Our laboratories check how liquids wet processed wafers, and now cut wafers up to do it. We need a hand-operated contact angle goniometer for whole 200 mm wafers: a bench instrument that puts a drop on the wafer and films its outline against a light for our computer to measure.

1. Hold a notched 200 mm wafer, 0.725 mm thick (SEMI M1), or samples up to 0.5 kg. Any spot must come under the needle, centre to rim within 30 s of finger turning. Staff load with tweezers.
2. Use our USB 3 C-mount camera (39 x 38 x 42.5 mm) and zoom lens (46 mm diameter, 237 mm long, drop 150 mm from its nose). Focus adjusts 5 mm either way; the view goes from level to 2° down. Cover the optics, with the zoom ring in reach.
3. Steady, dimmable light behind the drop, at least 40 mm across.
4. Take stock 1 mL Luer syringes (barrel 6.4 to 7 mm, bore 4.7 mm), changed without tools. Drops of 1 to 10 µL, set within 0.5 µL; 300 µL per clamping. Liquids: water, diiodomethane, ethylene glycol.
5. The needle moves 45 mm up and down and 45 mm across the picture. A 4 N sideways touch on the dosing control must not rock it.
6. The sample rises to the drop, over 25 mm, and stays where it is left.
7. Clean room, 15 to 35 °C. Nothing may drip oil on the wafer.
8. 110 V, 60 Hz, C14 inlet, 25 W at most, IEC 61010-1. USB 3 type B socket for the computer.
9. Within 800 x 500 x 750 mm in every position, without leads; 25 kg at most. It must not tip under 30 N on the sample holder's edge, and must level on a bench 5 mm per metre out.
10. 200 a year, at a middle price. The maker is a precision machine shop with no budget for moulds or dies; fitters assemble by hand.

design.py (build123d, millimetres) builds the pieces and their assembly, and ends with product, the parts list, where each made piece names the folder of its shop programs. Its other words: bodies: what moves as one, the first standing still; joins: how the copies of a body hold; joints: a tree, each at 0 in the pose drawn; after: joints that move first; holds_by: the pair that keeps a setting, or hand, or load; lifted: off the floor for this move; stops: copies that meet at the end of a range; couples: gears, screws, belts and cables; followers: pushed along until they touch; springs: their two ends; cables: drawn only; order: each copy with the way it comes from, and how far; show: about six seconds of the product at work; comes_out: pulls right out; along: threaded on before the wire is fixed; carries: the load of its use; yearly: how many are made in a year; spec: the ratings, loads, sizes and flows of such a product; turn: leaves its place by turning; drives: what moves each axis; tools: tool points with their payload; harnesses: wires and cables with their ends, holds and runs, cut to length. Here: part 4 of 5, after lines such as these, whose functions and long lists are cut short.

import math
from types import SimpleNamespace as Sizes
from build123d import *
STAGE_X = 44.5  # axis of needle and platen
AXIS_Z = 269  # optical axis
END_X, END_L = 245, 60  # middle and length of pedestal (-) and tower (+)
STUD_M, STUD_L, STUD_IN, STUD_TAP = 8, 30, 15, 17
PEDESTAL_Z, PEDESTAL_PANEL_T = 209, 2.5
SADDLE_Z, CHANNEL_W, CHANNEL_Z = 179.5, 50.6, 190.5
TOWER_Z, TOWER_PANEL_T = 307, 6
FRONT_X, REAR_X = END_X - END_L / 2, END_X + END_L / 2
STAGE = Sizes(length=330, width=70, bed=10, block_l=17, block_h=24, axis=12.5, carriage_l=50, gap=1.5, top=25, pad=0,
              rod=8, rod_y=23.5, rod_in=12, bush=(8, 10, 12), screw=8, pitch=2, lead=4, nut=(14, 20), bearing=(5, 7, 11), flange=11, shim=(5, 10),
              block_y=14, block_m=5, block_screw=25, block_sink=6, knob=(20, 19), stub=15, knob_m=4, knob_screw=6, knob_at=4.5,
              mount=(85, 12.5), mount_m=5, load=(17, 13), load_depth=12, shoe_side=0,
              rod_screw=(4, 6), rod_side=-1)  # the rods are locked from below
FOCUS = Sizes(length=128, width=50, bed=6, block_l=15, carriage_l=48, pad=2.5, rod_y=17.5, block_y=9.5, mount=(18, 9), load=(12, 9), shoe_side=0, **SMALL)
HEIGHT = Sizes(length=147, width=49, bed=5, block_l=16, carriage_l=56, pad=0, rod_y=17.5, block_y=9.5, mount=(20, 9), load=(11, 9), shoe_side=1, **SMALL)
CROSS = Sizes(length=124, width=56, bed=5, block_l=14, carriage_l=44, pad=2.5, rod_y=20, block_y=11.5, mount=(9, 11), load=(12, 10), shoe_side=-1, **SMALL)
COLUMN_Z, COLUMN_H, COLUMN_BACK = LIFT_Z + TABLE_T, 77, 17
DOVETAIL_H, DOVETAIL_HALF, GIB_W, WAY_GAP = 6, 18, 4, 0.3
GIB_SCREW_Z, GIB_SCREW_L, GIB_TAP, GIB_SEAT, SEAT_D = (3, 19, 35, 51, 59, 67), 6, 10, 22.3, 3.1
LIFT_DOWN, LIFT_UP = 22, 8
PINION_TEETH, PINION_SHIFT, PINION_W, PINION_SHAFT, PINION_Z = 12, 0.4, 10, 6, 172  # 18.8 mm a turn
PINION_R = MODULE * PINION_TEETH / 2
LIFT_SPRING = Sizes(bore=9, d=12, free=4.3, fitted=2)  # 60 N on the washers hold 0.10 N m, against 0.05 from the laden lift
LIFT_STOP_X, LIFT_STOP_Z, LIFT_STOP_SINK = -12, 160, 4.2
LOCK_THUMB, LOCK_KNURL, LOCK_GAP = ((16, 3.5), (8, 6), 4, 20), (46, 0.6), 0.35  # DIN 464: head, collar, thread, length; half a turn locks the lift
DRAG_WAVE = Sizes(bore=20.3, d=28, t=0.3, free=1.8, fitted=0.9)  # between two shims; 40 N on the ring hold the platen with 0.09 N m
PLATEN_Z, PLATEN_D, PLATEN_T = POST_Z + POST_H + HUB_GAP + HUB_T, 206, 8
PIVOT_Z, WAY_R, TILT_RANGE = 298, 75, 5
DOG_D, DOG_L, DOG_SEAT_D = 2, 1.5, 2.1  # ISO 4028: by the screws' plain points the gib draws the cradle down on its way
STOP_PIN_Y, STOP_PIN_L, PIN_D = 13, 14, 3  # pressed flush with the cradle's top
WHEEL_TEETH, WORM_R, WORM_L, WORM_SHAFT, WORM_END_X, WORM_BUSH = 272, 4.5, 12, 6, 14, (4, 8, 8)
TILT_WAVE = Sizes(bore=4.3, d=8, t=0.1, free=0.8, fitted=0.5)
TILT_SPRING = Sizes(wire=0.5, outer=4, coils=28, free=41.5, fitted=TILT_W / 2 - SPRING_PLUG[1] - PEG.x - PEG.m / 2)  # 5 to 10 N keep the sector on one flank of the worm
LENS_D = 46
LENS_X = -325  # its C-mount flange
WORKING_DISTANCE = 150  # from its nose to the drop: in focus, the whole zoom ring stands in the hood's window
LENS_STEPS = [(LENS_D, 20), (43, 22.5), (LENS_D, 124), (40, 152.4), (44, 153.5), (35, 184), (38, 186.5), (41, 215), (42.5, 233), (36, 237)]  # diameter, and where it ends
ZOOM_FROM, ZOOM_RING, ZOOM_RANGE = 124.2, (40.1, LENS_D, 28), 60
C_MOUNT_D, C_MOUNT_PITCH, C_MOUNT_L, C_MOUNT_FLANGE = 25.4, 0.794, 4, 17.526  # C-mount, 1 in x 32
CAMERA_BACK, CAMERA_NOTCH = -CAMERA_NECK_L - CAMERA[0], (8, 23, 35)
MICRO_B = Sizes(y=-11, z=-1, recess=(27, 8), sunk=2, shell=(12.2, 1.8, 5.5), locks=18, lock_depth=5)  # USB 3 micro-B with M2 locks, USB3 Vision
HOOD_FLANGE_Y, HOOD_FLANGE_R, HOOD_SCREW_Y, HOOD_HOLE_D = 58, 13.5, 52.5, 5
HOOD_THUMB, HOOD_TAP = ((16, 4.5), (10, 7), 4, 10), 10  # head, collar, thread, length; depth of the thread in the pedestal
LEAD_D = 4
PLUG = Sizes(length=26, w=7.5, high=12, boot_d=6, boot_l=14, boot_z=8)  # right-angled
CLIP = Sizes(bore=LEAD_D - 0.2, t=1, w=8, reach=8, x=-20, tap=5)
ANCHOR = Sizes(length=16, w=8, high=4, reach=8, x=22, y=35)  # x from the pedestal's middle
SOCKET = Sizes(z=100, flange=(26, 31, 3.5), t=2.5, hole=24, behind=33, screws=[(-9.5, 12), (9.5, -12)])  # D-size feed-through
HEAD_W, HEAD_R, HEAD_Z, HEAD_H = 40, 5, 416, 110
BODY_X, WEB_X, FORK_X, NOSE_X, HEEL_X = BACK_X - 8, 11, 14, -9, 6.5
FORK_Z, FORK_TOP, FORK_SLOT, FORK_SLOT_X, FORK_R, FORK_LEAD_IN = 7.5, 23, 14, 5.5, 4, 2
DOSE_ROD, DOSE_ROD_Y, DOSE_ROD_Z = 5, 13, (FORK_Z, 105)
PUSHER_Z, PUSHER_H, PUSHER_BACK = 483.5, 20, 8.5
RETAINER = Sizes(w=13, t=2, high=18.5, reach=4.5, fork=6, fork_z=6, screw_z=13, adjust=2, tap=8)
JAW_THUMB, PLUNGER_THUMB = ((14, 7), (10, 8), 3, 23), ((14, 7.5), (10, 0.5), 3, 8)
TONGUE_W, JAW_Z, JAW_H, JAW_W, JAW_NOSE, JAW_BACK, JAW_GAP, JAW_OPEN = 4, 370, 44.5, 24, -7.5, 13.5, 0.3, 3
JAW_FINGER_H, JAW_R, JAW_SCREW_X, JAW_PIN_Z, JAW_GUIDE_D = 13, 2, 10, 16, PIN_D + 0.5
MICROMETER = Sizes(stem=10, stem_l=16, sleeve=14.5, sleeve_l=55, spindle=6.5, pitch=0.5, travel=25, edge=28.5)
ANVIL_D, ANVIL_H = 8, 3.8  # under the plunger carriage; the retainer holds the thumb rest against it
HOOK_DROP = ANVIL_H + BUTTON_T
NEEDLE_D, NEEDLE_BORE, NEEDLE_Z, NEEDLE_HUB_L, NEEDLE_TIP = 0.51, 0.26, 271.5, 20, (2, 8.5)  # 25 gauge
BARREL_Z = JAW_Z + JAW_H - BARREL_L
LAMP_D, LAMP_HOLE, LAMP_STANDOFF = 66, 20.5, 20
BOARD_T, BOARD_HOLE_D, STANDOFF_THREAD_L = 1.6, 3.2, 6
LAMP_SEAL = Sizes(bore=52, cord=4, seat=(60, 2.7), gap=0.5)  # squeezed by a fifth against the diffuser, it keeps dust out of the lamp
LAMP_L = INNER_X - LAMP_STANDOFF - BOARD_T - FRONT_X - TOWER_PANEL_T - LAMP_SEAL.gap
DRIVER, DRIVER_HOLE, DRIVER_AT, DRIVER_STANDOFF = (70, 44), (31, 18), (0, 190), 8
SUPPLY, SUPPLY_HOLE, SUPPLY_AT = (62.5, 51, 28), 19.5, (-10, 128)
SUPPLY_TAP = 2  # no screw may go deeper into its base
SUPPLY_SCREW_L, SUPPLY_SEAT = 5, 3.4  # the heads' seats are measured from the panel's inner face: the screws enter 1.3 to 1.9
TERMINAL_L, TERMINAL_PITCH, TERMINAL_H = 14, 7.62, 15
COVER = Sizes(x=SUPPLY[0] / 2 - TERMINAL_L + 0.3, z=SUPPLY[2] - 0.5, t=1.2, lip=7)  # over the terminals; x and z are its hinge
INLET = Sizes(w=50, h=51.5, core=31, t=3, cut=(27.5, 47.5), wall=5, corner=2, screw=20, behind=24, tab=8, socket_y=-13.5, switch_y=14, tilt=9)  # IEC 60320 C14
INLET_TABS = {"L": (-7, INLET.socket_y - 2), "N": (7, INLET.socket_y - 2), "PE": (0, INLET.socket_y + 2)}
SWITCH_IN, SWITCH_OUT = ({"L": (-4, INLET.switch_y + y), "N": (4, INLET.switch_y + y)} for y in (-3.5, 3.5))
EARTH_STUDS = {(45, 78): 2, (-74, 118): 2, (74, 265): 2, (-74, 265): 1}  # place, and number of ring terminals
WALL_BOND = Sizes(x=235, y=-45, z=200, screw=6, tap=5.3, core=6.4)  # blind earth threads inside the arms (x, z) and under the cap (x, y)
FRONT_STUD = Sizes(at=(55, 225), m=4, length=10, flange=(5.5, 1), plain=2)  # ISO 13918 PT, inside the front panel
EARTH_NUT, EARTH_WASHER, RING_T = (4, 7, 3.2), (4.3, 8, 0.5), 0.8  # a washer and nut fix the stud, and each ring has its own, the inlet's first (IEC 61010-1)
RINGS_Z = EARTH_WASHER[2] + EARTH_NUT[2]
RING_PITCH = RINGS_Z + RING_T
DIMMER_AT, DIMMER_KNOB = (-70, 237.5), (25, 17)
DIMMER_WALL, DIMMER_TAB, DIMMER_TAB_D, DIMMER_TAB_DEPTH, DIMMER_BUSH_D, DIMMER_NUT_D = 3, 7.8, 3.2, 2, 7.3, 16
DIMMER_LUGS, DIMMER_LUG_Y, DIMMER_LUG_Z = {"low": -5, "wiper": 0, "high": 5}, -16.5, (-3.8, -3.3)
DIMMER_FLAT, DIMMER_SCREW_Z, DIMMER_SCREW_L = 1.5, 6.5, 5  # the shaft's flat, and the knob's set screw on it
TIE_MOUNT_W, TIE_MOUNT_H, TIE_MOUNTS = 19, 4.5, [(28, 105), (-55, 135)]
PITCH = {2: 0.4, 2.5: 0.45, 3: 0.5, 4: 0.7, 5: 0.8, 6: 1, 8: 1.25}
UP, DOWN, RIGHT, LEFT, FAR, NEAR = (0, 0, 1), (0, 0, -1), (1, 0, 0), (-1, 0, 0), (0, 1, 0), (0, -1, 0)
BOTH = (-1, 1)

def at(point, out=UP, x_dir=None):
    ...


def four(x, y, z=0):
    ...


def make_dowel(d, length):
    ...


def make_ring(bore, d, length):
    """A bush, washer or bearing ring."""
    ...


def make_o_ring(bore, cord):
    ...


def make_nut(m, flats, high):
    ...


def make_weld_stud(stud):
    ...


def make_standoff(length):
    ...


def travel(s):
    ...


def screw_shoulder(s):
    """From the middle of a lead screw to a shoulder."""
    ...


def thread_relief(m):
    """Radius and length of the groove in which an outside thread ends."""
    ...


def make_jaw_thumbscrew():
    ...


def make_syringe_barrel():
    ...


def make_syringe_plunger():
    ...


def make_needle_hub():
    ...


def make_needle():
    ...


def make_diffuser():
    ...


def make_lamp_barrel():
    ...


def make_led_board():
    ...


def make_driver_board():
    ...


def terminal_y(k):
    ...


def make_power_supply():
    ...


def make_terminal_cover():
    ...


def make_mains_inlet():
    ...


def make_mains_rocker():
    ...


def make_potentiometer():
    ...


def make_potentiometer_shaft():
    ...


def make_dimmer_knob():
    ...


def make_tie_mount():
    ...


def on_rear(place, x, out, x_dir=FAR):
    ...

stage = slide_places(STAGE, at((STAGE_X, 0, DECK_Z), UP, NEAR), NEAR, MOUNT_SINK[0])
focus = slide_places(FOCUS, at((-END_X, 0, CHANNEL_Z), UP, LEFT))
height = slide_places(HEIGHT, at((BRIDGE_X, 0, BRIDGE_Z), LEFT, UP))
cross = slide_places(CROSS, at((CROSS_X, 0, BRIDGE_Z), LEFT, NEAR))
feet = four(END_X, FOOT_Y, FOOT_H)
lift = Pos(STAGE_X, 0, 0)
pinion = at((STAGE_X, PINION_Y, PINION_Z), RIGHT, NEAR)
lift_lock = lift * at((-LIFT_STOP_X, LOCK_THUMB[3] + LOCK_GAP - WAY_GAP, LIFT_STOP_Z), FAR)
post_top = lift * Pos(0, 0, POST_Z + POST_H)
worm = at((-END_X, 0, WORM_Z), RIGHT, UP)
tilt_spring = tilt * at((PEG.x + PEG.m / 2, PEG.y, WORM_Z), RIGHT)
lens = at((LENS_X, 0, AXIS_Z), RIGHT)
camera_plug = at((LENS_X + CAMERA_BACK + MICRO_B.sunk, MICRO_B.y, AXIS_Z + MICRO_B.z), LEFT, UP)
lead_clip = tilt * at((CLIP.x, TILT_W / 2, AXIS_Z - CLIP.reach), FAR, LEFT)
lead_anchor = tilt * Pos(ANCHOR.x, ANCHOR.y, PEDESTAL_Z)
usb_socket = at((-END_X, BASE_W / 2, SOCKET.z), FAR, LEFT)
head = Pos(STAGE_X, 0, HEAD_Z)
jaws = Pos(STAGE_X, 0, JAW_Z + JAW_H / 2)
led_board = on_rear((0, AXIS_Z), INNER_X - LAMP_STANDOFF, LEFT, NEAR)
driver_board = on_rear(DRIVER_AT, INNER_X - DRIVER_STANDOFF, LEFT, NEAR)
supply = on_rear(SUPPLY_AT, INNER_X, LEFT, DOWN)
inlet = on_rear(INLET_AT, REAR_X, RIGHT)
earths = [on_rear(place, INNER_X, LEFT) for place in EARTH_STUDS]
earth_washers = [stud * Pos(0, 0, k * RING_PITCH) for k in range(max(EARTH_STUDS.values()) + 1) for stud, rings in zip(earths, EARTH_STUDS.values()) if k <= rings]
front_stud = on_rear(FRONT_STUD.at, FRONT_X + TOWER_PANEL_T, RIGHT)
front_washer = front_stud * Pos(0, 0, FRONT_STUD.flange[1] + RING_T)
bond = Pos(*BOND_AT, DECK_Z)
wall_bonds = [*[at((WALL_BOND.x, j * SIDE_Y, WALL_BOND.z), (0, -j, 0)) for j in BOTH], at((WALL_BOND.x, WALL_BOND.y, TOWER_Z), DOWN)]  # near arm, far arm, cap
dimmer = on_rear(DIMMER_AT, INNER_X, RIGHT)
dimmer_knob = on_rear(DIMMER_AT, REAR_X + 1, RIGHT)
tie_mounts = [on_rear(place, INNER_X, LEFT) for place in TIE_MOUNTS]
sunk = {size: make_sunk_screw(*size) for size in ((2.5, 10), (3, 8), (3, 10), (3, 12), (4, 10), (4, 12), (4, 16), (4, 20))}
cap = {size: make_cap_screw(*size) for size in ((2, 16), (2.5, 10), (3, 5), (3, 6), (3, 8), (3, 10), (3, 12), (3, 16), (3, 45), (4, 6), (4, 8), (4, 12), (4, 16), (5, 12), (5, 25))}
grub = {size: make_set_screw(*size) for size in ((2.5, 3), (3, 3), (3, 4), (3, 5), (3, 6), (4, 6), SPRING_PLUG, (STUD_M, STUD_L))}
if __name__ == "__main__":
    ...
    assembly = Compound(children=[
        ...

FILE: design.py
        *[jaws * at((JAW_SCREW_X, -JAW_W / 2, k * JAW_PIN_Z), FAR) * make_dowel(PIN_D, JAW_W) for k in BOTH],  # Jaw pin
        jaws * at((JAW_SCREW_X, -JAW_W / 2, 0), NEAR) * make_jaw_thumbscrew(),  # Jaw thumbscrew-1
        lift * Pos(0, 0, BARREL_Z) * make_syringe_barrel(),  # Syringe barrel-1
        lift * Pos(0, 0, PUSHER_Z - ANVIL_H) * make_syringe_plunger(),  # Syringe plunger-1
        lift * Pos(0, 0, BARREL_Z) * make_needle_hub(),  # Needle hub-1
        lift * Pos(0, 0, NEEDLE_Z) * make_needle(),  # Needle-1
        lift * Pos(0, 0, NEEDLE_Z) * make_ring(NEEDLE_D, *NEEDLE_TIP),  # Needle tip-1

        at((FRONT_X + TOWER_PANEL_T, 0, AXIS_Z), LEFT) * make_diffuser(),  # Diffuser-1
        led_board * Pos(0, 0, BOARD_T) * make_lamp_barrel(),  # Lamp barrel-1
        led_board * Pos(0, 0, BOARD_T + LAMP_L + (LAMP_SEAL.gap - LAMP_SEAL.seat[1]) / 2) * make_o_ring(LAMP_SEAL.bore, LAMP_SEAL.cord),  # Lamp seal-1
        led_board * make_led_board(),  # LED board-1
        *[led_board * at(p, DOWN) * make_standoff(LAMP_STANDOFF) for p in four(LAMP_HOLE, LAMP_HOLE)],  # Lamp standoff
        *[at((REAR_X, y, AXIS_Z + z), RIGHT) * sunk[3, 10] for y, z, _ in four(LAMP_HOLE, LAMP_HOLE)],  # Lamp screw
        driver_board * make_driver_board(),  # Driver board-1
        *[driver_board * Pos(p) * make_standoff(DRIVER_STANDOFF) for p in four(*DRIVER_HOLE, -DRIVER_STANDOFF)],  # Driver standoff
        *[driver_board * Pos(p) * cap[3, 6] for p in four(*DRIVER_HOLE, BOARD_T)],  # Driver screw
        supply * make_power_supply(),  # Power supply-1
        supply * make_terminal_cover(),  # Terminal cover-1
        *[supply * at((i * SUPPLY_HOLE, 0, -SUPPLY_SEAT), DOWN) * cap[3, SUPPLY_SCREW_L] for i in BOTH],  # Supply screw
        inlet * make_mains_inlet(),  # Mains inlet-1
        inlet * Location((0, INLET.switch_y, INLET.t - 1), (0, -INLET.tilt, 0)) * make_mains_rocker(),  # Mains rocker-1
        *[inlet * Pos(i * INLET.screw, 0, INLET.t) * sunk[3, 8] for i in BOTH],  # Inlet screw
        *[on_rear(place, REAR_X, RIGHT) * sunk[4, 20] for place in EARTH_STUDS],  # Earth stud

        *[place * make_ring(*EARTH_WASHER) for place in (*earth_washers, front_washer, bond)],  # Earth washer
        *[place * Pos(0, 0, EARTH_WASHER[2]) * make_nut(*EARTH_NUT) for place in (*earth_washers, front_washer)],  # Earth nut
        bond * Pos(0, 0, EARTH_WASHER[2] + RING_T) * cap[4, 8],  # Earth screw-1
        front_stud * make_weld_stud(FRONT_STUD),  # Front earth stud-1
        *[place * Pos(0, 0, z) * make_ring(*EARTH_WASHER) for z in (0, EARTH_WASHER[2] + RING_T) for place in wall_bonds],  # Wall earth washer
        *[place * Pos(0, 0, 2 * EARTH_WASHER[2] + RING_T) * cap[4, WALL_BOND.screw] for place in wall_bonds],  # Wall earth screw
        dimmer * make_potentiometer(),  # Potentiometer-1
        dimmer * make_potentiometer_shaft(),  # Potentiometer shaft-1
        dimmer * Pos(0, 0, DIMMER_WALL) * make_nut(7, 10, 2),  # Potentiometer nut-1
        dimmer_knob * make_dimmer_knob(),  # Dimmer knob-1
        dimmer_knob * at((0, DIMMER_FLAT + DIMMER_SCREW_L, DIMMER_SCREW_Z), FAR) * grub[3, DIMMER_SCREW_L],  # Dimmer knob screw-1
        *[place * make_tie_mount() for place in tie_mounts],  # Tie mount
    ])


# ---- Product

def copies(piece, last, first=1):
    return [f"{piece}-{k}" for k in range(first, last + 1)]


def made(material, finish, *names, **more):
    return {name: {"folder": name.lower().replace(" ", "_"), "material": material, "finish": finish, **more} for name in names}


def bought(what, *names, **more):
    return {name: {"bought": what, **more} for name in names}


def thread(male, d, pitch, z0, z1, x=0):
    return {"male": male, "d": d, "pitch": pitch, "from": [x, 0, z0], "to": [x, 0, z1]}


def thumb_thread(head, collar, m, length):
    return thread(True, m, PITCH[m], -thread_relief(m)[1], -length)


def point(place, x=0, y=0, z=0):
    return [round(v, 3) for v in (place * Pos(x, y, z)).position]


def way(place, x=0, y=0, z=0):
    return [round(b - a, 3) for a, b in zip(point(place), point(place, x, y, z))]


def put(what, side=None, far=30):
    return {"put": [what] if isinstance(what, str) else what, **({"from": side, "travel": far} if side else {})}


def group(name, *steps):
    return {"group": name, "steps": list(steps)}


def slide(name, kind, s, places, on, k=0):
    """Copies, joints and assembly steps of a rod slide; k counts the small slides, which share their nuts, knobs and bushes."""
    shared = "Stage" if s is STAGE else "Slide"
    rod_bushes, end_bushes, shims, block_screws, rod_screws, (nut,), (knob,), (knob_screw,) = (
        copies(f"{shared} {piece}", (k + 1) * n, k * n + 1)
        for piece, n in (("rod bush", 4), ("end bush", 2), ("thrust shim", 2), ("block screw", 4), ("rod screw", 4), ("nut", 1), ("knob", 1), ("knob screw", 1)))
    bed, carriage, screw = f"{kind} bed-1", f"{kind} carriage-1", f"{kind} lead screw-1"
    ends = ["Stage knob block-1", "Stage end block-1"] if s is STAGE else copies(f"{kind} end block", 2)
    rods, mounts = copies(f"{kind} rod", 2), copies(f"{kind} bed screw", 4)
    ahead, back, up, turns = way(places.bed, x=1), way(places.bed, x=-1), way(places.bed, z=1), 360 * travel(s) / s.lead
    preload = [f"Shoe spring-{k}", f"Slide shoe-{k}"] if s.shoe_side else []
    return Sizes(
        fixed=[bed, *ends, *rods, *mounts, *end_bushes, *block_screws, *rod_screws], turning=[screw, knob, knob_screw, *shims], moving=[carriage, nut, *rod_bushes, *preload],
        joins=[[nut, carriage, "glue"], [knob_screw, knob, "glue"]] + [[bush, carriage, "press"] for bush in rod_bushes] + [[bush, end, "press"] for bush, end in zip(end_bushes, ends)],
        joints=[{"name": f"{name} knob", "type": "hinge", "on": on, "moves": f"{name} screw", "at": point(places.screw), "axis": back, "range": [-turns, turns]},
                {"name": name, "type": "slide", "on": on, "moves": f"{name} carriage", "at": point(places.screw), "axis": ahead, "range": [-travel(s), travel(s)]}],
        couple={"follows": name, "drive": f"{name} knob", "ratio": s.lead / 360, "starts": s.lead // s.pitch, "between": [nut, screw]},
        stops=[{"joint": name, "at": i * travel(s), "between": [carriage, end]} for i, end in zip((1, -1), ends)],
        steps=[put(bed, up), put(mounts, up),
               group(f"{name} slide", put(carriage), put(rod_bushes[:2], ahead), put([*rod_bushes[2:], nut], back), *[put(copy, way(places.bed, y=s.shoe_side)) for copy in preload],
                     put(rods, ahead, s.length), put(screw, ahead, s.length), put(shims[0], ahead, 40), put(shims[1], back),
                     group(f"{name} knob end", put(ends[0]), put(end_bushes[0], back)), put(f"@{name} knob end", ahead, 40),
                     group(f"{name} far end", put(ends[1]), put(end_bushes[1], ahead)), put(f"@{name} far end", back, 40),
                     put(knob, ahead), put(knob_screw, way(places.knob, x=-1))),
               put(f"@{name} slide", up), put(block_screws, up, 35), put(rod_screws, way(places.bed, z=s.rod_side))])


def terminals(copy, by, place, out, **pins):
    """An end of a harness; out and the pins' places are in the unit's own frame."""
    middle = [sum(values) / len(pins) for values in zip(*pins.values())]
    return {"on": copy, "by": by, "at": point(place, *middle), "out": way(place, *out), "pins": {pin: point(place, *p) for pin, p in pins.items()}}


def inlet_tabs(tabs, *pins):
    return terminals("Mains inlet-1", "spade 4.8", inlet, DOWN, **{pin: (*tabs[pin], -INLET.behind - INLET.tab / 2) for pin in pins})


def supply_screws(**pins):
    return {**terminals("Power supply-1", "fork", supply, RIGHT, **{pin: ((SUPPLY[0] - TERMINAL_L) / 2, terminal_y(k), TERMINAL_H) for pin, k in pins.items()}), "row": LEFT}


def earth_ring(k, z, out):
    return {"on": f"Earth stud-{k}", "by": "ring M4", "at": point(earths[k - 1], z=z), "out": out, "row": LEFT}


def wall_ring(k, out):
    screw, place = f"Wall earth screw-{k}", wall_bonds[k - 1]
    return {"on": screw, "by": "ring M4", "at": point(place, z=EARTH_WASHER[2]), "out": out, "row": way(place, z=1), "after": screw}


def earth_lead(name, after, stud, wall, *run):
    """From a stud of the rear panel to another wall."""
    return {"name": name, "after": after, "ends": {"stud": stud, "wall": wall}, "runs": [["stud", *run, "wall"]], "wires": [["PE", "stud.1", "wall.1", "0.75 mm2 green-yellow"]]}


def tie(k, bundle):
    return {"tie": f"Tie mount-{k}", "at": point(tie_mounts[k - 1], z=TIE_MOUNT_H + bundle / 2), "along": UP}


ALUMINIUM, STAINLESS, BRASS = "aluminium 6061-T6", "stainless steel 303", "brass C360"
GREY, BLACK, SILVER, TEAL, CREAM, PINK, CYAN = (f"{colour} anodised aluminium" for colour in ("#8c8c8c", "#383838", "#d5daf0", "#bfe8e4", "#fffcd8", "#ee82ee", "#10dde0"))
SLIDES = [slide("stage", "Stage", STAGE, stage, "frame"), slide("focus", "Focus", FOCUS, focus, "frame"),
          slide("needle height", "Height", HEIGHT, height, "frame", 1), slide("needle cross", "Cross", CROSS, cross, "needle height carriage", 2)]
stage_slide, focus_slide, height_slide, cross_slide = SLIDES
LIFT_RATIO = math.radians(PINION_R)  # mm a degree
LOCKED = -360 * LOCK_GAP / PITCH[4]
DOSE_TURNS, JAW_TURNS = 360 * MICROMETER.travel / MICROMETER.pitch, 360 * JAW_OPEN / PITCH[3]
PRIME, DROP = 360 * 16, 90  # degrees of the thimble; the drop is 2.2 microlitres
LOOK_DOWN = 2  # degrees of tilt for a measurement
IN_FOCUS = STAGE_X - LENS_X - LENS_STEPS[-1][1] + (PIVOT_Z - AXIS_Z) * math.sin(math.radians(LOOK_DOWN)) - WORKING_DISTANCE  # mm of the focus slide toward the drop

A2 = dict(material="stainless steel 304", finish="stainless steel")  # screws that spills and cleaning agents reach
BLACK_A2 = dict(A2, finish="black stainless steel")
WRAPPED = dict(material="mild steel strip with sintered bronze and PTFE lining", finish="tin-plated steel")
SINTERED = dict(material="sintered bronze SINT-A50, oil-soaked", finish="bronze")
DRY = dict(material="filled pa6 with solid lubricant", finish="dark grey plastic")  # no oil may reach the wafer
SHIM = dict(material="steel strip, cold rolled", finish="steel")
ZOOM_LENS = f"zoom lens, C-mount, 0.2 to 1.2 times, working distance {WORKING_DISTANCE} mm, {LENS_D} x {LENS_STEPS[-1][1]}"
MICROMETER_HEAD = "micrometer head 0-25 mm, 0.01 mm, plain stem 10 mm"
SYRINGE = "disposable syringe 1 mL, two-part, free of oil and rubber, Luer slip, ISO 7886-1"
NEEDLE = "hydrophobic dispensing needle 25 gauge, Luer hub"
POWER_SUPPLY = "enclosed power supply 24 V 15 W, 0.625 A, 62.5 x 51 x 28"
MAINS_INLET = "IEC appliance inlet with switch and fuse, C14, 10 A, screwed"  # with a T1A 5 x 20 fuse link in its drawer, bought apart and not drawn
POTENTIOMETER = "rotary potentiometer 16 mm, 10k linear, D shaft 20, M7"

product = {
    "name": "Wafer-stage contact angle goniometer",
    "yearly": 200,
    "pieces": {
        **made(ALUMINIUM, GREY, "Base plate", "Sub plate", "Pedestal side", "Pedestal socket side", "Pedestal panel", "Near arm", "Far arm", "Bridge", "Front panel", "Rear panel",
               "Tower cap", "Tilt plate", "Tilt base", "Tilt cradle", "Tilt knob", "Lens clamp"),
        **made(ALUMINIUM, GREY, "Pedestal top", threads=[
            {"male": False, "d": 4, "pitch": PITCH[4], "from": [0, j * HOOD_SCREW_Y, PEDESTAL_Z - SADDLE_Z], "to": [0, j * HOOD_SCREW_Y, PEDESTAL_Z - SADDLE_Z - HOOD_TAP]} for j in BOTH]),
        **made(ALUMINIUM, SILVER, *[f"{kind} {piece}" for kind in ("Stage", "Focus", "Height", "Cross") for piece in ("bed", "end block", "carriage")],
               "Stage knob block", "Stage knob", "Lamp barrel"),
        **made(ALUMINIUM, "#f2f2f2 anodised aluminium", "Slide knob"),
        **made(ALUMINIUM, "#505050 anodised aluminium", "Platen"),
        **made(ALUMINIUM, BLACK, "Stage spacer", "Platen hub", "Spindle cap", "Back plate", "Dosing body", "Syringe block", "Moving jaw"),
        **made(ALUMINIUM, BLACK, "Fixed jaw", threads=[{"male": False, "d": 3, "pitch": PITCH[3], "from": [JAW_SCREW_X, TONGUE_W / 2, 0], "to": [JAW_SCREW_X, JAW_W / 2, 0]}]),
        **made(ALUMINIUM, BLACK, "Plunger carriage", threads=[
            {"male": False, "d": 3, "pitch": PITCH[3], "from": [NOSE_X, 0, RETAINER.screw_z - HOOK_DROP], "to": [NOSE_X + RETAINER.tap, 0, RETAINER.screw_z - HOOK_DROP]}]),
        **made(ALUMINIUM, TEAL, "Lift foot", "Lift knob"),
        **made(ALUMINIUM, TEAL, "Lift column", threads=[
            {"male": False, "d": 4, "pitch": PITCH[4], "from": [-LIFT_STOP_X, COLUMN_BACK, LIFT_STOP_Z - COLUMN_Z], "to": [-LIFT_STOP_X, 0, LIFT_STOP_Z - COLUMN_Z]}]),
        **made(ALUMINIUM, CREAM, "Lift slider", "Lift table"),
        **made(ALUMINIUM, PINK, "Platen post"),
        **made("aluminium 5052-H32", CYAN, "Nameplate"),
        **made("aluminium 5052-H32", TEAL, "Plunger retainer"),
        **made("free-cutting steel 11SMnPb30", "blackened steel", "Foot"),
        **made("mild steel S235", "#8c8c8c paint", "Corner pad"),
        **made("rubber NBR", "black rubber", "Foot pad"),
        **made("hardened shaft steel", "chrome", "Stage rod", "Focus rod", "Height rod", "Cross rod", "Dosing rod"),
        **{name: piece for kind, s in (("Focus", FOCUS), ("Height", HEIGHT), ("Cross", CROSS))
           for name, piece in made("stainless steel 304", "blackened steel", f"{kind} lead screw",
                                   threads=[thread(True, s.screw, s.pitch, -screw_shoulder(s), screw_shoulder(s))]).items()},
        **made(BRASS, "brass", "Slide nut", threads=[thread(False, FOCUS.screw, FOCUS.pitch, 0, FOCUS.nut[1])]),
        **made(BRASS, "brass", "Rack", "Worm sector"),
        **made(BRASS, "nickel", "Lift gib", "Tilt gib"),
        **made("phosphor bronze", "nickel", "Pinion sleeve", "Worm block"),
        **made(STAINLESS, "stainless steel", "Pinion", "Worm", "Outer bearing spacer", "Inner bearing spacer"),
        **made(STAINLESS, "stainless steel", "Hood thumbscrew", threads=[thumb_thread(*HOOD_THUMB)]),
        **made(STAINLESS, "stainless steel", "Jaw thumbscrew", threads=[thumb_thread(*JAW_THUMB)]),
        **made(STAINLESS, "stainless steel", "Plunger thumbscrew", threads=[thumb_thread(*PLUNGER_THUMB)]),
        **made("stainless steel 304", "stainless steel", "Return spring", "Tilt spring", "Shoe spring"),
        **made("acetal (POM)", "black plastic", "Drag ring", "Slide shoe"),
        **made("acrylic", "clear", "Hood"),
        **made("acrylic", "#1010e0 plastic", "Diffuser"),
        **made("FR4", "white", "LED board"),
        **made("FR4", "green", "Driver board"),

        **bought("ISO10642 M2.5x10", "Rack screw"),
        **bought("ISO10642 M3x8", "Pedestal panel screw", "Sector screw", "Syringe block screw", "Inlet screw", **A2),
        **bought("ISO10642 M3x10", "Friction screw", "Lamp screw", "Lead anchor screw", **A2),
        **bought("ISO10642 M3x12", "Bridge screw", "Tower panel screw", "Tower cap screw", **A2),
        **bought("ISO10642 M4x10", "Height bed screw", **A2),
        **bought("ISO10642 M4x12", "Spindle screw", "Cross bed screw", **A2),
        **bought("ISO10642 M4x12", "Platen screw", "Dosing body screw", **BLACK_A2),
        **bought("ISO10642 M4x16", "Root screw", "Pedestal top screw", "Column screw", "Table screw", "Focus bed screw", "Tilt plate screw", "Back plate screw", **A2),
        **bought("ISO10642 M4x20", "Earth stud", finish="zinc steel"),
        **bought("ISO4762 M2x16", "Camera plug screw", finish="zinc steel"),
        **bought("ISO4762 M2.5x10", "Fixed jaw screw", **BLACK_A2),
        **bought("ISO4762 M3x5", "Supply screw", **A2),
        **bought("ISO4762 M3x6", "Driver screw", "Lead clip screw"),
        **bought("ISO4762 M3x8", "USB socket screw"),
        **bought("ISO4762 M3x10", "Tilt base screw"),
        **bought("ISO4762 M3x12", "Tilt peg screw"),
        **bought("ISO4762 M3x16", "Worm block screw"),
        **bought("ISO4762 M3x45", "Lens clamp screw"),
        **bought("ISO4762 M4x6", "Wall earth screw", finish="zinc steel"),
        **bought("ISO4762 M4x8", "Post screw", **A2),
        **bought("ISO4762 M4x8", "Earth screw", finish="zinc steel"),
        **bought("ISO4762 M4x12", "Pad screw", "Lift foot screw", "Slide block screw", **A2),
        **bought("ISO4762 M4x16", "Spacer screw", "Lift stop screw", **A2),
        **bought("ISO4762 M5x12", "Sub plate screw", "Stage bed screw", **A2),
        **bought("ISO4762 M5x25", "Stage block screw", **A2),
        **bought("ISO4026 M2.5x3", "Slide knob screw", "Slide rod screw"),
        **bought("ISO4026 M3x3", "Bearing spacer screw"),
        **bought("ISO4026 M3x4", "Dosing rod screw", "Micrometer set screw"),
        **bought("ISO4026 M3x5", "Tilt knob screw", "Dimmer knob screw"),
        **bought("ISO4026 M3x6", "Lift gib screw"),
        **bought("set screw with dog point M3 x 6, ISO 4028, socket 1.5", "Tilt gib screw", material="steel", finish="black steel", grams=0.22, threads=[thread(True, 3, PITCH[3], 0, DOG_L - GIB_SCREW_L)]),
        **bought("ISO4026 M4x6", "Stage knob screw", "Stage rod screw", "Lift knob screw"),
        **bought("ISO4026 M5x5", "Tilt plug screw"),
        **bought("ISO4026 M8x30", "Foot stud"),
        **bought("ISO4032 M4", "Earth nut"),
        **bought("serrated lock washer M4, DIN 6798 A, 4.3 x 8 x 0.5", "Earth washer", "Wall earth washer", material="spring steel", finish="zinc steel", grams=0.14),
        **bought("weld stud M4 x 10, ISO 13918 PT, aluminium AlMg3", "Front earth stud", material="aluminium 5754", finish="aluminium", grams=0.3,
                 threads=[thread(True, FRONT_STUD.m, PITCH[FRONT_STUD.m], FRONT_STUD.plain, FRONT_STUD.length)]),
        **bought("ISO2338 3x8", "Lens clamp pin", "Bridge pin"),
        **bought("ISO2338 4x12", "Stage bed pin"),
        **bought("hardened dowel pin 3 m6 x 14, steel, ISO 8734", "Tilt stop pin", material="hardened steel, 60 HRC", finish="ground steel", grams=0.78),
        **bought("ISO2338 3x24", "Jaw pin"),
        **bought("stainless steel ball 5 mm, 440C, hardened, grade 25", "Thrust ball", material="stainless steel 440C", finish="stainless steel", grams=0.5),
        **bought("NYLON M6", "Friction washer"),
        **bought(f"ORING {LAMP_SEAL.bore}x{LAMP_SEAL.cord}", "Lamp seal", material="silicone"),
        **bought("knurled thumb screw M4 x 20, with collar, head 16 x 9.5", "Lift lock", material=STAINLESS, finish="stainless steel", grams=9.3, threads=[thumb_thread(*LOCK_THUMB)]),
        **bought("shim ring 4 x 8 x 0.5, stainless, DIN 988", "Slide thrust shim", grams=0.15, **A2),
        **bought("shim ring 5 x 10 x 0.5, stainless, DIN 988", "Stage thrust shim", grams=0.23, **A2),
        **bought("shim ring 6 x 12 x 0.5, steel, DIN 988", "Friction shim", grams=0.33, **SHIM),
        **bought("shim ring 20 x 28 x 0.3, steel, DIN 988", "Drag shim", grams=0.71, **SHIM),
        **bought(f"crest-to-crest wave spring {LIFT_SPRING.bore} x {LIFT_SPRING.d}, three turns, free height {LIFT_SPRING.free}, 60 N at {LIFT_SPRING.fitted}", "Lift wave spring",
                 material="stainless spring steel 301", finish="stainless steel", grams=0.3),
        **bought(f"wave spring washer 20 x {DRAG_WAVE.d} x {DRAG_WAVE.t}, for 20 mm shaft, free height {DRAG_WAVE.free}, 40 N at {DRAG_WAVE.fitted}", "Drag wave washer",
                 material="spring steel", finish="bright steel", grams=0.69),
        **bought(f"wave spring washer {TILT_WAVE.bore} x {TILT_WAVE.d} x {TILT_WAVE.t}, free height {TILT_WAVE.free}, 8 N at {TILT_WAVE.fitted}", "Tilt wave washer",
                 material="stainless spring steel 301", finish="stainless steel", grams=0.03),
        **bought("rolled lead screw Tr8 x 4 (P2), two starts, ISO 2904, stainless, its ends machined for bearings and knob", "Stage lead screw", grams=100, **A2,
                 threads=[thread(True, STAGE.screw, STAGE.pitch, -screw_shoulder(STAGE), screw_shoulder(STAGE))]),
        **bought("round lead screw nut Tr8 x 4 (P2), two starts, 14 x 20, brass", "Stage nut", material="brass", finish="brass", grams=19,
                 threads=[thread(False, STAGE.screw, STAGE.pitch, 0, STAGE.nut[1])]),
        **bought("BEARING 6800", "Bearing outer ring", "Bearing inner ring"),
        **bought("set screw with nylon tip M4 x 5, socket 2", "Lens set screw", material="steel", finish="black steel", grams=0.25, threads=[thread(True, 4, PITCH[4], 1, 5)]),
        **bought("plastic sleeve bush 8 x 10 x 12, dry-running, bore E10", "Stage rod bush", grams=0.5, **DRY),
        **bought("plastic sleeve bush 6 x 8 x 10, dry-running, bore E10", "Slide rod bush", grams=0.32, **DRY),
        **bought("plastic sleeve bush 5 x 7 x 8, dry-running, bore E10", "Dosing bush", grams=0.22, **DRY),
        **bought("plastic flanged bush 5 x 7 x 11, flange 11 x 1, dry-running", "Stage end bush", grams=0.38, **DRY),
        **bought("plastic flanged bush 4 x 5.5 x 10, flange 8 x 1, dry-running", "Slide end bush", grams=0.2, **DRY),
        **bought("wrapped composite bush 5 x 7 x 5", "Pinion bush", grams=0.71, **WRAPPED),
        **bought("sintered bronze bush 4 x 8 x 8", "Worm bush", grams=2, **SINTERED),
        **{name: piece for kind, length, grams in (("Lamp", LAMP_STANDOFF, 4.4), ("Driver", DRIVER_STANDOFF, 1.8)) for name, piece in bought(
            f"male-female hexagon standoff M3 x {length} + 6, 5.5 across flats, brass", f"{kind} standoff", material="brass", finish="brass", grams=grams,
            threads=[thread(True, 3, PITCH[3], -0.75, -STANDOFF_THREAD_L), thread(False, 3, PITCH[3], length, length - STANDOFF_THREAD_L)]).items()},
        **bought(ZOOM_LENS, "Lens", material="aluminium", finish=SILVER, grams=520, threads=[thread(True, C_MOUNT_D, C_MOUNT_PITCH, 0, -C_MOUNT_L)]),
        **bought(ZOOM_LENS, "Zoom ring", material="aluminium", finish=SILVER, grams=30),
        **bought(ZOOM_LENS, "Lens glass", material="glass", finish="clear", grams=5),
        **bought("industrial camera, USB 3, 5 V 3 W, 3088 x 2064, C-mount", "Camera", material="aluminium", finish=SILVER, grams=100,
                 threads=[{"male": False, "d": C_MOUNT_D, "pitch": C_MOUNT_PITCH, "from": [0, 0, 0], "to": [-C_MOUNT_L - 2, 0, 0]},
                          *[{"male": False, "d": 2, "pitch": PITCH[2], "from": [CAMERA_BACK + MICRO_B.sunk, MICRO_B.y, z], "to": [CAMERA_BACK + MICRO_B.sunk + MICRO_B.lock_depth, MICRO_B.y, z]}
                            for z in (MICRO_B.z + k * MICRO_B.locks / 2 for k in BOTH)]]),
        **bought("USB 3 micro-B plug, right-angled, for two M2 locks, moulded on a 4 mm cable", "Camera plug", material="pvc", finish="light grey plastic", grams=4),
        **bought("USB 3 panel feed-through socket, type B to type A, D-size flange 26 x 31", "USB socket", material="zinc", finish="nickel", grams=28),
        **bought("nylon P-clip for a 4 mm cable, 8 wide, M3", "Lead clip", material="pa6", finish="white plastic", grams=0.3),
        **bought("screwed cable tie mount 16 x 8, M3 countersunk", "Lead anchor", material="pa6", finish="white plastic", grams=0.5),
        **bought(MICROMETER_HEAD, "Micrometer sleeve", material="steel", finish="#9090f0 paint", grams=60,
                 threads=[thread(False, MICROMETER.spindle, MICROMETER.pitch, MICROMETER.edge, MICROMETER.sleeve_l)]),
        **bought(MICROMETER_HEAD, "Micrometer thimble", material="steel", finish="#9090f0 paint", grams=60,
                 threads=[thread(True, MICROMETER.spindle, MICROMETER.pitch, MICROMETER.edge, MICROMETER.sleeve_l + MICROMETER.travel)]),
        **bought(SYRINGE, "Syringe barrel", material="PP", finish="#c8f4f4 plastic", grams=1.7),
        **bought(SYRINGE, "Syringe plunger", material="HDPE", finish="#c8f4f4 plastic", grams=1.2),
        **bought(NEEDLE, "Needle hub", material="PP", finish="red plastic", grams=0.25),
        **bought(NEEDLE, "Needle", material="stainless steel 304", finish="stainless steel", grams=0.05),
        **bought(NEEDLE, "Needle tip", material="PTFE", finish="red plastic", grams=0.05),
        **bought("glass wafer 200 mm, notched", "Wafer", material="quartz glass", finish="#ffff40 clear", grams=50, prop=True),
        **bought(POWER_SUPPLY, "Power supply", material="aluminium", finish="aluminium", grams=130, threads=[thread(False, 3, PITCH[3], 0, SUPPLY_TAP, i * SUPPLY_HOLE) for i in BOTH]),
        **bought(POWER_SUPPLY, "Terminal cover", material="pc", finish="clear", grams=1),
        **bought(MAINS_INLET, "Mains inlet", material="pa6", finish="black plastic", grams=28),
        **bought(MAINS_INLET, "Mains rocker", material="pc", finish="red plastic", grams=1.5),
        **bought(POTENTIOMETER, "Potentiometer", material="zinc steel", finish="zinc steel", grams=6.5, threads=[thread(True, 7, 0.75, 1, 7)]),
        **bought(POTENTIOMETER, "Potentiometer shaft", material="aluminium", finish="aluminium", grams=1.6),
        **bought("self-adhesive cable tie mount 19 x 19", "Tie mount", material="pa6", finish="white plastic", grams=0.8),
        **bought("panel nut M7 x 0.75, 10 across flats", "Potentiometer nut", material="nickel brass", finish="nickel", grams=0.8, threads=[thread(False, 7, 0.75, 0, 2)]),
        **bought("control knob with set screw, 25 x 17, 6 mm shaft, aluminium", "Dimmer knob", material="aluminium", finish="anodised aluminium", grams=19.4,
                 threads=[{"male": False, "d": 3, "pitch": PITCH[3], "from": [0, 3, DIMMER_SCREW_Z], "to": [0, DIMMER_KNOB[0] / 2, DIMMER_SCREW_Z]}]),
    },
    "bodies": {
        "frame": ["Base plate-1"],
        **{f"foot {k}": [f"Foot-{k}", f"Foot stud-{k}", f"Foot pad-{k}"] for k in range(1, 5)},
        "stage screw": stage_slide.turning,
        "stage carriage": [*stage_slide.moving, "Stage spacer-1", *copies("Spacer screw", 4), "Lift foot-1", *copies("Lift foot screw", 4), "Lift column-1", *copies("Column screw", 3),
                           *copies("Lift gib", 2), *copies("Lift gib screw", 6), "Lift stop screw-1", "Pinion bush-1", "Pinion sleeve-1",
                           *copies("Friction washer", 2)],  # the washers float, and slip on either face
        "pinion": ["Pinion-1", "Friction shim-1", "Lift wave spring-1", "Lift knob-1", "Friction screw-1", "Lift knob screw-1"],
        "lift lock": ["Lift lock-1"],
        "lift slider": ["Lift slider-1", "Rack-1", *copies("Rack screw", 2), "Lift table-1", *copies("Table screw", 3), "Platen post-1", *copies("Post screw", 4),
                        *copies("Bearing outer ring", 2), "Outer bearing spacer-1", "Bearing spacer screw-1", "Drag ring-1"],
        "platen": ["Platen hub-1", *copies("Bearing inner ring", 2), "Inner bearing spacer-1", "Spindle cap-1", "Spindle screw-1", *copies("Drag shim", 2), "Drag wave washer-1",
                   "Platen-1", *copies("Platen screw", 4), "Wafer-1"],
        "focus screw": focus_slide.turning,
        "focus carriage": [*focus_slide.moving, "Tilt plate-1", *copies("Tilt plate screw", 4), "Tilt base-1", *copies("Tilt base screw", 4), "Worm block-1", *copies("Worm block screw", 2), "Worm bush-1",
                           "Tilt spring-1", "Tilt plug screw-1"],
        "worm": ["Worm-1", "Tilt wave washer-1", "Tilt knob-1", "Tilt knob screw-1"],
        "camera": ["Tilt cradle-1", "Tilt gib-1", *copies("Tilt gib screw", 3), "Tilt peg screw-1", "Worm sector-1", *copies("Sector screw", 2), "Tilt stop pin-1", "Lens clamp-1",
                   *copies("Lens clamp screw", 2), *copies("Lens clamp pin", 2), *copies("Lens set screw", 2), "Lens-1", "Lens glass-1", "Camera-1",
                   "Camera plug-1", *copies("Camera plug screw", 2), "Lead clip-1", "Lead clip screw-1"],
        "zoom ring": ["Zoom ring-1"],
        "needle height screw": height_slide.turning,
        "needle height carriage": height_slide.moving + cross_slide.fixed,
        "needle cross screw": cross_slide.turning,
        "needle cross carriage": [*cross_slide.moving, "Back plate-1", *copies("Back plate screw", 4), "Dosing body-1", *copies("Dosing body screw", 4), "Syringe block-1",
                                  *copies("Syringe block screw", 2), *copies("Dosing rod", 2), *copies("Dosing rod screw", 4), *copies("Return spring", 2), "Micrometer sleeve-1",
                                  "Micrometer set screw-1", "Fixed jaw-1", *copies("Fixed jaw screw", 2), *copies("Jaw pin", 2),
                                  "Syringe barrel-1", "Needle hub-1", "Needle-1", "Needle tip-1"],
        "thimble": ["Micrometer thimble-1"],
        "plunger": ["Plunger carriage-1", *copies("Dosing bush", 4), "Thrust ball-1", "Plunger retainer-1", "Plunger thumbscrew-1", "Syringe plunger-1"],
        "jaw screw": ["Jaw thumbscrew-1"],
        "jaw": ["Moving jaw-1"],
        "dimmer": ["Potentiometer shaft-1", "Dimmer knob-1", "Dimmer knob screw-1"],
        "rocker": ["Mains rocker-1"],
        "terminal cover": ["Terminal cover-1"],
    },
    "joins": [
        *[join for s in SLIDES for join in s.joins],
        *[[f"Foot pad-{k}", f"Foot-{k}", "glue"] for k in range(1, 5)],
        *[[f"Foot stud-{k}", f"Foot-{k}", "glue"] for k in range(1, 5)],  # thread-locking compound: the stud turns with its foot
        ["Nameplate-1", "Near arm-1", "glue"],
        ["Front earth stud-1", "Front panel-1", "weld"],  # by capacitor discharge, before anodising: it leaves no mark outside
        ["Diffuser-1", "Front panel-1", "glue"],  # neutral silicone: it stays in the panel when that is taken off
        *[[mount, "Rear panel-1", "glue"] for mount in copies("Tie mount", 2)],
        ["Lift gib-2", "Lift column-1", "glue"],  # epoxy: this strip is the fixed flank of the lift
        # The gib screws set the play of the ways, and thread-locking compound keeps them there.
        *[[screw, "Lift column-1", "glue"] for screw in copies("Lift gib screw", 6)], *[[screw, "Tilt cradle-1", "glue"] for screw in copies("Tilt gib screw", 3)],
        # The same compound, of a grade that a key undoes, locks the screws of knobs, spindle and tilt spring.
        ["Lift knob screw-1", "Lift knob-1", "glue"], ["Tilt knob screw-1", "Tilt knob-1", "glue"], ["Spindle screw-1", "Platen hub-1", "glue"], ["Tilt plug screw-1", "Tilt base-1", "glue"],
        # Bushes are sold oversize for H7 seats, and the spindle is turned to k5; all are drawn at the nominal size
        ["Pinion bush-1", "Lift column-1", "press"], ["Pinion sleeve-1", "Lift column-1", "press"],
        *[[ring, "Platen post-1", "press"] for ring in copies("Bearing outer ring", 2)],
        *[[ring, "Platen hub-1", "press"] for ring in copies("Bearing inner ring", 2)],
        *[[pin, "Base plate-1", "press"] for pin in copies("Stage bed pin", 2)], *[[pin, "Tilt cradle-1", "press"] for pin in copies("Lens clamp pin", 2)],
        ["Bridge pin-1", "Near arm-1", "press"], ["Bridge pin-2", "Far arm-1", "press"],
        ["Wafer-1", "Platen-1", "rests"],
        ["Worm bush-1", "Tilt base-1", "press"], ["Tilt stop pin-1", "Tilt cradle-1", "press"],
        *[[piece, "Plunger carriage-1", "press"] for piece in (*copies("Dosing bush", 4), "Thrust ball-1")],
        *[[pin, "Fixed jaw-1", "press"] for pin in copies("Jaw pin", 2)],
        ["Needle hub-1", "Syringe barrel-1", "press"],  # a Luer taper, pushed on and twisted off by hand
        ["Syringe barrel-1", "Fixed jaw-1", "clamp"],  # the moving jaw is the clamp's other half
    ],
    "joints": [
        *[joint for s in SLIDES for joint in s.joints],
        {"name": "lift knob", "type": "hinge", "on": "stage carriage", "moves": "pinion", "at": point(pinion), "axis": LEFT, "range": [-LIFT_DOWN / LIFT_RATIO, LIFT_UP / LIFT_RATIO],
         "holds_by": ["Friction shim-1", "Friction washer-2"]},
        {"name": "lift", "type": "slide", "on": "stage carriage", "moves": "lift slider", "at": [STAGE_X, -DOVETAIL_H / 2, PINION_Z], "axis": UP, "range": [-LIFT_DOWN, LIFT_UP]},
        {"name": "lift lock", "type": "screw", "on": "stage carriage", "moves": "lift lock", "at": point(lift_lock), "axis": FAR, "pitch": PITCH[4], "comes_out": True,
         "range": [LOCKED, 360 * COLUMN_BACK / PITCH[4]]},
        {"name": "platen", "type": "hinge", "on": "lift slider", "moves": "platen", "at": point(post_top), "axis": UP, "holds_by": ["Drag shim-1", "Drag ring-1"]},
        {"name": "tilt knob", "type": "hinge", "on": "focus carriage", "moves": "worm", "at": point(worm), "axis": RIGHT, "range": [-TILT_RANGE * WHEEL_TEETH, TILT_RANGE * WHEEL_TEETH],
         "holds_by": ["Tilt wave washer-1", "Worm block-1"]},
        {"name": "tilt", "type": "hinge", "on": "focus carriage", "moves": "camera", "at": [-END_X, 0, PIVOT_Z], "axis": FAR, "range": [-TILT_RANGE, TILT_RANGE]},
        {"name": "zoom", "type": "hinge", "on": "camera", "moves": "zoom ring", "at": point(lens, z=ZOOM_FROM), "axis": RIGHT, "range": [-ZOOM_RANGE, ZOOM_RANGE]},
        {"name": "micrometer", "type": "screw", "on": "needle cross carriage", "moves": "thimble", "at": point(head, z=HEAD_H), "axis": DOWN, "pitch": MICROMETER.pitch, "range": [0, DOSE_TURNS]},
        {"name": "dose", "type": "slide", "on": "needle cross carriage", "moves": "plunger", "at": [STAGE_X, 0, PUSHER_Z], "axis": DOWN, "range": [0, MICROMETER.travel]},
        {"name": "jaw screw", "type": "screw", "on": "needle cross carriage", "moves": "jaw screw", "at": point(jaws, JAW_SCREW_X), "axis": NEAR, "pitch": PITCH[3], "comes_out": True,
         "range": [0, 360 * (JAW_THUMB[3] - (JAW_W + TONGUE_W) / 2) / PITCH[3]]},
        {"name": "jaw", "type": "slide", "on": "needle cross carriage", "moves": "jaw", "at": point(jaws, JAW_SCREW_X), "axis": NEAR, "range": [0, JAW_OPEN], "after": {"jaw screw": JAW_TURNS}},
        # Levelling takes the first 7 mm and is done with the machine standing; it is lifted only to take a foot off
        *[{"name": f"level {k}", "type": "screw", "on": "frame", "moves": f"foot {k}", "at": p, "axis": DOWN, "pitch": PITCH[STUD_M], "range": [0, 360 * (STUD_L - STUD_IN) / PITCH[STUD_M]],
           "comes_out": True, "lifted": True} for k, p in enumerate(feet, 1)],
        {"name": "brightness", "type": "hinge", "on": "frame", "moves": "dimmer", "at": point(dimmer), "axis": LEFT, "range": [0, 300]},
        {"name": "mains switch", "type": "hinge", "on": "frame", "moves": "rocker", "at": point(inlet, 0, INLET.switch_y, INLET.t - 1), "axis": UP, "range": [0, 2 * INLET.tilt]},
        {"name": "terminal cover", "type": "hinge", "on": "frame", "moves": "terminal cover", "at": point(supply, COVER.x, 0, COVER.z), "axis": way(supply, y=-1), "range": [0, 95]},
    ],
    "couples": [
        *[s.couple for s in SLIDES],
        {"follows": "lift", "drive": "lift knob", "ratio": LIFT_RATIO, "between": ["Rack-1", "Pinion-1"]},
        {"follows": "tilt", "drive": "tilt knob", "ratio": 1 / WHEEL_TEETH, "between": ["Worm sector-1", "Worm-1"]},
    ],
    "followers": [{"joint": "dose", "between": ["Thrust ball-1", "Micrometer thimble-1"], "toward": -1}],
    "stops": [
        *[stop for s in SLIDES for stop in s.stops],
        {"joint": "lift", "at": -LIFT_DOWN, "between": ["Lift slider-1", "Lift foot-1"]},
        {"joint": "lift", "at": LIFT_UP, "between": ["Lift slider-1", "Lift stop screw-1"]},
        {"joint": "lift lock", "at": LOCKED, "between": ["Lift lock-1", "Lift slider-1"]},
        *[{"joint": "tilt", "at": i * TILT_RANGE, "between": ["Tilt stop pin-1", "Tilt base-1"]} for i in BOTH],
        {"joint": "jaw", "at": 0, "between": ["Moving jaw-1", "Syringe barrel-1"]},
        {"joint": "jaw", "at": JAW_OPEN, "between": ["Moving jaw-1", "Jaw thumbscrew-1"]},  # with the screw six turns out; without it the jaw comes off
    ],
    "springs": [
        *[{"copy": f"Return spring-{k}", "from": ["needle cross carriage", point(head, 0, j * DOSE_ROD_Y, FORK_TOP)], "to": ["plunger", [STAGE_X, j * DOSE_ROD_Y, PUSHER_Z]]}
          for k, j in enumerate(BOTH, 1)],
        {"copy": "Tilt spring-1", "from": ["focus carriage", point(tilt_spring, z=TILT_SPRING.fitted)], "to": ["camera", point(tilt_spring)]},
    ],
    # Supplies: mains, 100 to 240 V and 0.35 A at most, from the C14 inlet through its T1A fuse and two-pole switch to the enclosed supply;
    #   24 V, 0.625 A, from that supply to the driver board (300 mA fuse); 5 V, 0.5 mA, from the driver board to the potentiometer.
    # Loads: the LED board, 0 to 116 mA at about 19 V from the driver's current sink, by the Lamp harness; the potentiometer that sets it, by the Dimmer harness.
    # The camera takes 5 V, 0.6 A, from the computer, which stands apart, and sends it the images: by the USB socket in the pedestal, and the Camera harness.
    # Earth goes from the inlet to a stud on the rear panel, under a nut of its own, and from there to the supply; the Frame earth harness joins the panel's second stud to the base.
    #   Both arms, the cap and the front panel each have a lead of their own from a stud of the rear panel, with serrated lock washers on bare metal.
    #   The leads of cap and front panel are long enough to be undone with these held aside.
    "harnesses": [
        {"name": "Switch links", "after": "Inlet screw-2",
         "ends": {"inlet": inlet_tabs(INLET_TABS, "L", "N"), "switch": inlet_tabs(SWITCH_IN, "L", "N")},
         "runs": [["inlet", 40, "switch"]],
         "wires": [["L", "inlet.L", "switch.L", "0.75 mm2 brown", 0.35], ["N", "inlet.N", "switch.N", "0.75 mm2 blue", 0.35]]},
        {"name": "Mains", "after": "Driver screw-4",
         "ends": {"switch": inlet_tabs(SWITCH_OUT, "L", "N"), "supply": supply_screws(L=0, N=1)},
         "holds": {"tie": tie(1, 5.6)},
         "runs": [{"via": ["switch", 85, point(inlet, -13, 18, -47), point(tie_mounts[0], 0, -33, 19), "tie", 55, point(supply, 48, -28, 9), "supply"], "cover": "sleeve"}],
         "wires": [["L switched", "switch.L", "supply.L", "0.75 mm2 brown", 0.35], ["N switched", "switch.N", "supply.N", "0.75 mm2 blue", 0.35]]},
        {"name": "Earth", "after": "Driver screw-4",
         "ends": {"inlet": inlet_tabs(INLET_TABS, "PE"), "stud": earth_ring(1, RINGS_Z, FAR)},
         "runs": [["inlet", 90, point(inlet, 13, -15, -47), point(earths[0], 29, -6, 19), "stud"]],
         "wires": [["PE", "inlet.PE", "stud.1", "0.75 mm2 green-yellow"]]},
        {"name": "Supply earth", "after": "Earth nut-8",
         "ends": {"stud": earth_ring(1, RINGS_Z + RING_PITCH, NEAR), "supply": supply_screws(PE=2)},
         "runs": [["stud", 65, point(supply, 58, -18, 9), "supply"]],
         "wires": [["PE", "stud.1", "supply.PE", "0.75 mm2 green-yellow"]]},

        {"name": "Frame earth", "after": "Driver screw-4",
         "ends": {"stud": earth_ring(2, RINGS_Z, DOWN),
                  "base": {"on": "Earth screw-1", "by": "ring M4", "at": point(bond, z=EARTH_WASHER[2]), "out": NEAR, "row": UP, "after": "Earth screw-1"}},
         "runs": [["stud", 130, point(bond, 12, -78, 12), "base"]],
         "wires": [["PE", "stud.1", "base.1", "0.75 mm2 green-yellow"]]},
        earth_lead("Near arm earth", "Earth nut-8", earth_ring(2, RINGS_Z + RING_PITCH, UP), wall_ring(1, DOWN), 75),
        earth_lead("Far arm earth", "Driver screw-4", earth_ring(3, RINGS_Z, DOWN), wall_ring(2, UP), 65),
        earth_lead("Cap earth", "Driver screw-4", earth_ring(4, RINGS_Z, FAR), wall_ring(3, NEAR), 110, point(earths[3], 26, 0, 17), point(earths[3], 0, -20, 35)),
        earth_lead("Front panel earth", "Earth nut-8", earth_ring(3, RINGS_Z + RING_PITCH, NEAR),
                   {"on": "Front earth stud-1", "by": "ring M4", "at": point(front_stud, z=FRONT_STUD.flange[1]), "out": DOWN, "row": RIGHT},
                   150, point(front_stud, -5, 10, 37), point(front_stud, -2, -45, 19)),
        {"name": "24 V", "after": "Driver screw-4",
         "ends": {"supply": supply_screws(minus=3, plus=4), "driver": {"board": "Driver board-1", "ref": "J1"}},
         "holds": {"tie": tie(2, 3)},
         "runs": [["supply", 95, point(supply, 50, 28, 11), "tie", 80, point(driver_board, 42, -14, 23), "driver"]],
         "wires": [["+24V", "supply.plus", "driver.1", "AWG22 red", 0.15], ["GND", "supply.minus", "driver.2", "AWG22 black", 0.15]]},
        {"name": "Dimmer", "after": "Driver screw-4",
         "ends": {"pot": terminals("Potentiometer-1", "solder", dimmer, NEAR, **{pin: (x, DIMMER_LUG_Y, sum(DIMMER_LUG_Z) / 2) for pin, x in DIMMER_LUGS.items()}),
                  "driver": {"board": "Driver board-1", "ref": "J2"}},
         "runs": [["pot", 75, point(driver_board, 48, 8, 23), "driver"]],
         "wires": [["GND", "pot.low", "driver.1", "AWG24 black", 0.001], ["WIPER", "pot.wiper", "driver.2", "AWG24 white", 0.001], ["+5V", "pot.high", "driver.3", "AWG24 orange", 0.001]]},
        {"name": "Lamp", "after": "Lamp screw-4",
         "ends": {"driver": {"board": "Driver board-1", "ref": "J3"}, "lamp": {"board": "LED board-1", "ref": "J1"}},
         "runs": [["driver", 65, point(driver_board, -12, 28, 17), point(led_board, -2, -33, -13), "lamp"]],
         "wires": [["LED+", "driver.1", "lamp.1", "AWG24 red", 0.12], ["LED-", "driver.2", "lamp.2", "AWG24 black", 0.12]]},
        {"name": "Camera", "after": "Camera plug screw-2",  # a USB 3 lead with moulded micro-B and type A plugs, made to length by their supplier
         "ends": {"camera": {"on": "Camera-1", "drawn": "Camera plug-1", "by": "micro USB", "at": point(camera_plug, 0, PLUG.boot_l, PLUG.boot_z), "out": FAR},
                  "socket": {"on": "USB socket-1", "by": "USB-A", "at": point(usb_socket, z=-SOCKET.behind), "out": NEAR, "row": RIGHT}},
         "holds": {"clip": {"by": "Lead clip-1", "at": point(lead_clip, 0, CLIP.reach, CLIP.bore / 2 + CLIP.t), "along": RIGHT},
                   "tie": {"tie": "Lead anchor-1", "at": point(lead_anchor, -ANCHOR.reach, 0, ANCHOR.high + LEAD_D / 2), "along": LEFT}},
         "runs": [["camera", 136, point(lead_clip, 85, 8, 0), "clip", 160, point(lead_anchor, 38, 0, 33), "tie", 150, point(lead_anchor, -32, 0, -25), point(usb_socket, 2, 25, -80), "socket"]],
         "cables": [{"kind": "USB 3 cable, high-flex, grey", "d": LEAD_D, "from": "camera", "to": "socket", "amps": 0.6}]},
    ],
    "drives": [],  # every axis is worked by hand
    "tools": [{"on": "Platen-1", "at": [STAGE_X, 0, PLATEN_Z + PLATEN_T], "payload_kg": 0.5}, {"on": "Needle-1", "at": [STAGE_X, 0, NEEDLE_Z], "payload_kg": 0}],
    "carries": [{"on": ["Platen-1"], "newtons": 5}],
    "order": [
        put("Base plate-1"), put(copies("Stage bed pin", 2), UP),
        put("Sub plate-1", DOWN), put(copies("Sub plate screw", 6), DOWN), put(copies("Corner pad", 4), DOWN), put(copies("Pad screw", 16), DOWN),
        *[step for k in range(1, 5) for step in (group(f"foot {k}", put(f"Foot-{k}"), put(f"Foot stud-{k}", UP), put(f"Foot pad-{k}", DOWN)), put(f"@foot {k}", DOWN))],
        group("near arm", put("Near arm-1"), put("Bridge pin-1", LEFT)), put("@near arm", NEAR), put("Pedestal side-1", NEAR), put(copies("Root screw", 4), NEAR),
        group("far arm", put("Far arm-1"), put("Bridge pin-2", LEFT)), put("@far arm", FAR), put("Pedestal socket side-1", FAR), put(copies("Root screw", 8, 5), FAR),
        put("Pedestal top-1", UP, 40), put(copies("Pedestal top screw", 2), NEAR), put(copies("Pedestal top screw", 4, 3), FAR),
        put("Pedestal panel-2", RIGHT), put(copies("Pedestal panel screw", 16, 9), RIGHT),
        put("USB socket-1", FAR, 40), put(copies("USB socket screw", 2), FAR), put("Lead anchor-1", UP), put("Lead anchor screw-1", UP),
        put("Bridge-1", LEFT), put(copies("Bridge screw", 4), LEFT), put("Nameplate-1", NEAR),
        group("rear panel", put("Rear panel-1"), put(copies("Earth stud", 4), RIGHT), put(copies("Earth washer", 4), LEFT), put(copies("Earth nut", 4), LEFT),
              put(["Mains inlet-1", "Mains rocker-1"], RIGHT, 40), put(copies("Inlet screw", 2), RIGHT), put(["Power supply-1", "Terminal cover-1"], LEFT), put(copies("Supply screw", 2), RIGHT),
              put(["Potentiometer-1", "Potentiometer shaft-1"], LEFT), put("Potentiometer nut-1", RIGHT), put("Dimmer knob-1", RIGHT), put("Dimmer knob screw-1", UP, 15),
              put(copies("Driver standoff", 4) + copies("Tie mount", 2), LEFT), put("Driver board-1", LEFT), put(copies("Driver screw", 4), LEFT),
              group("lamp", put("Lamp barrel-1"), put("Lamp seal-1", LEFT), put("LED board-1", RIGHT), put(copies("Lamp standoff", 4), RIGHT)),
              put("@lamp", LEFT), put(copies("Lamp screw", 4), RIGHT), put(copies("Earth washer", 8, 5), LEFT), put(copies("Earth nut", 8, 5), LEFT),
              put(copies("Earth washer", 11, 9), LEFT), put(copies("Earth nut", 11, 9), LEFT)),
        put("@rear panel", RIGHT, 70), put(copies("Tower panel screw", 12, 7), RIGHT), put("Tower cap-1", UP, 20), put(copies("Tower cap screw", 2), RIGHT),
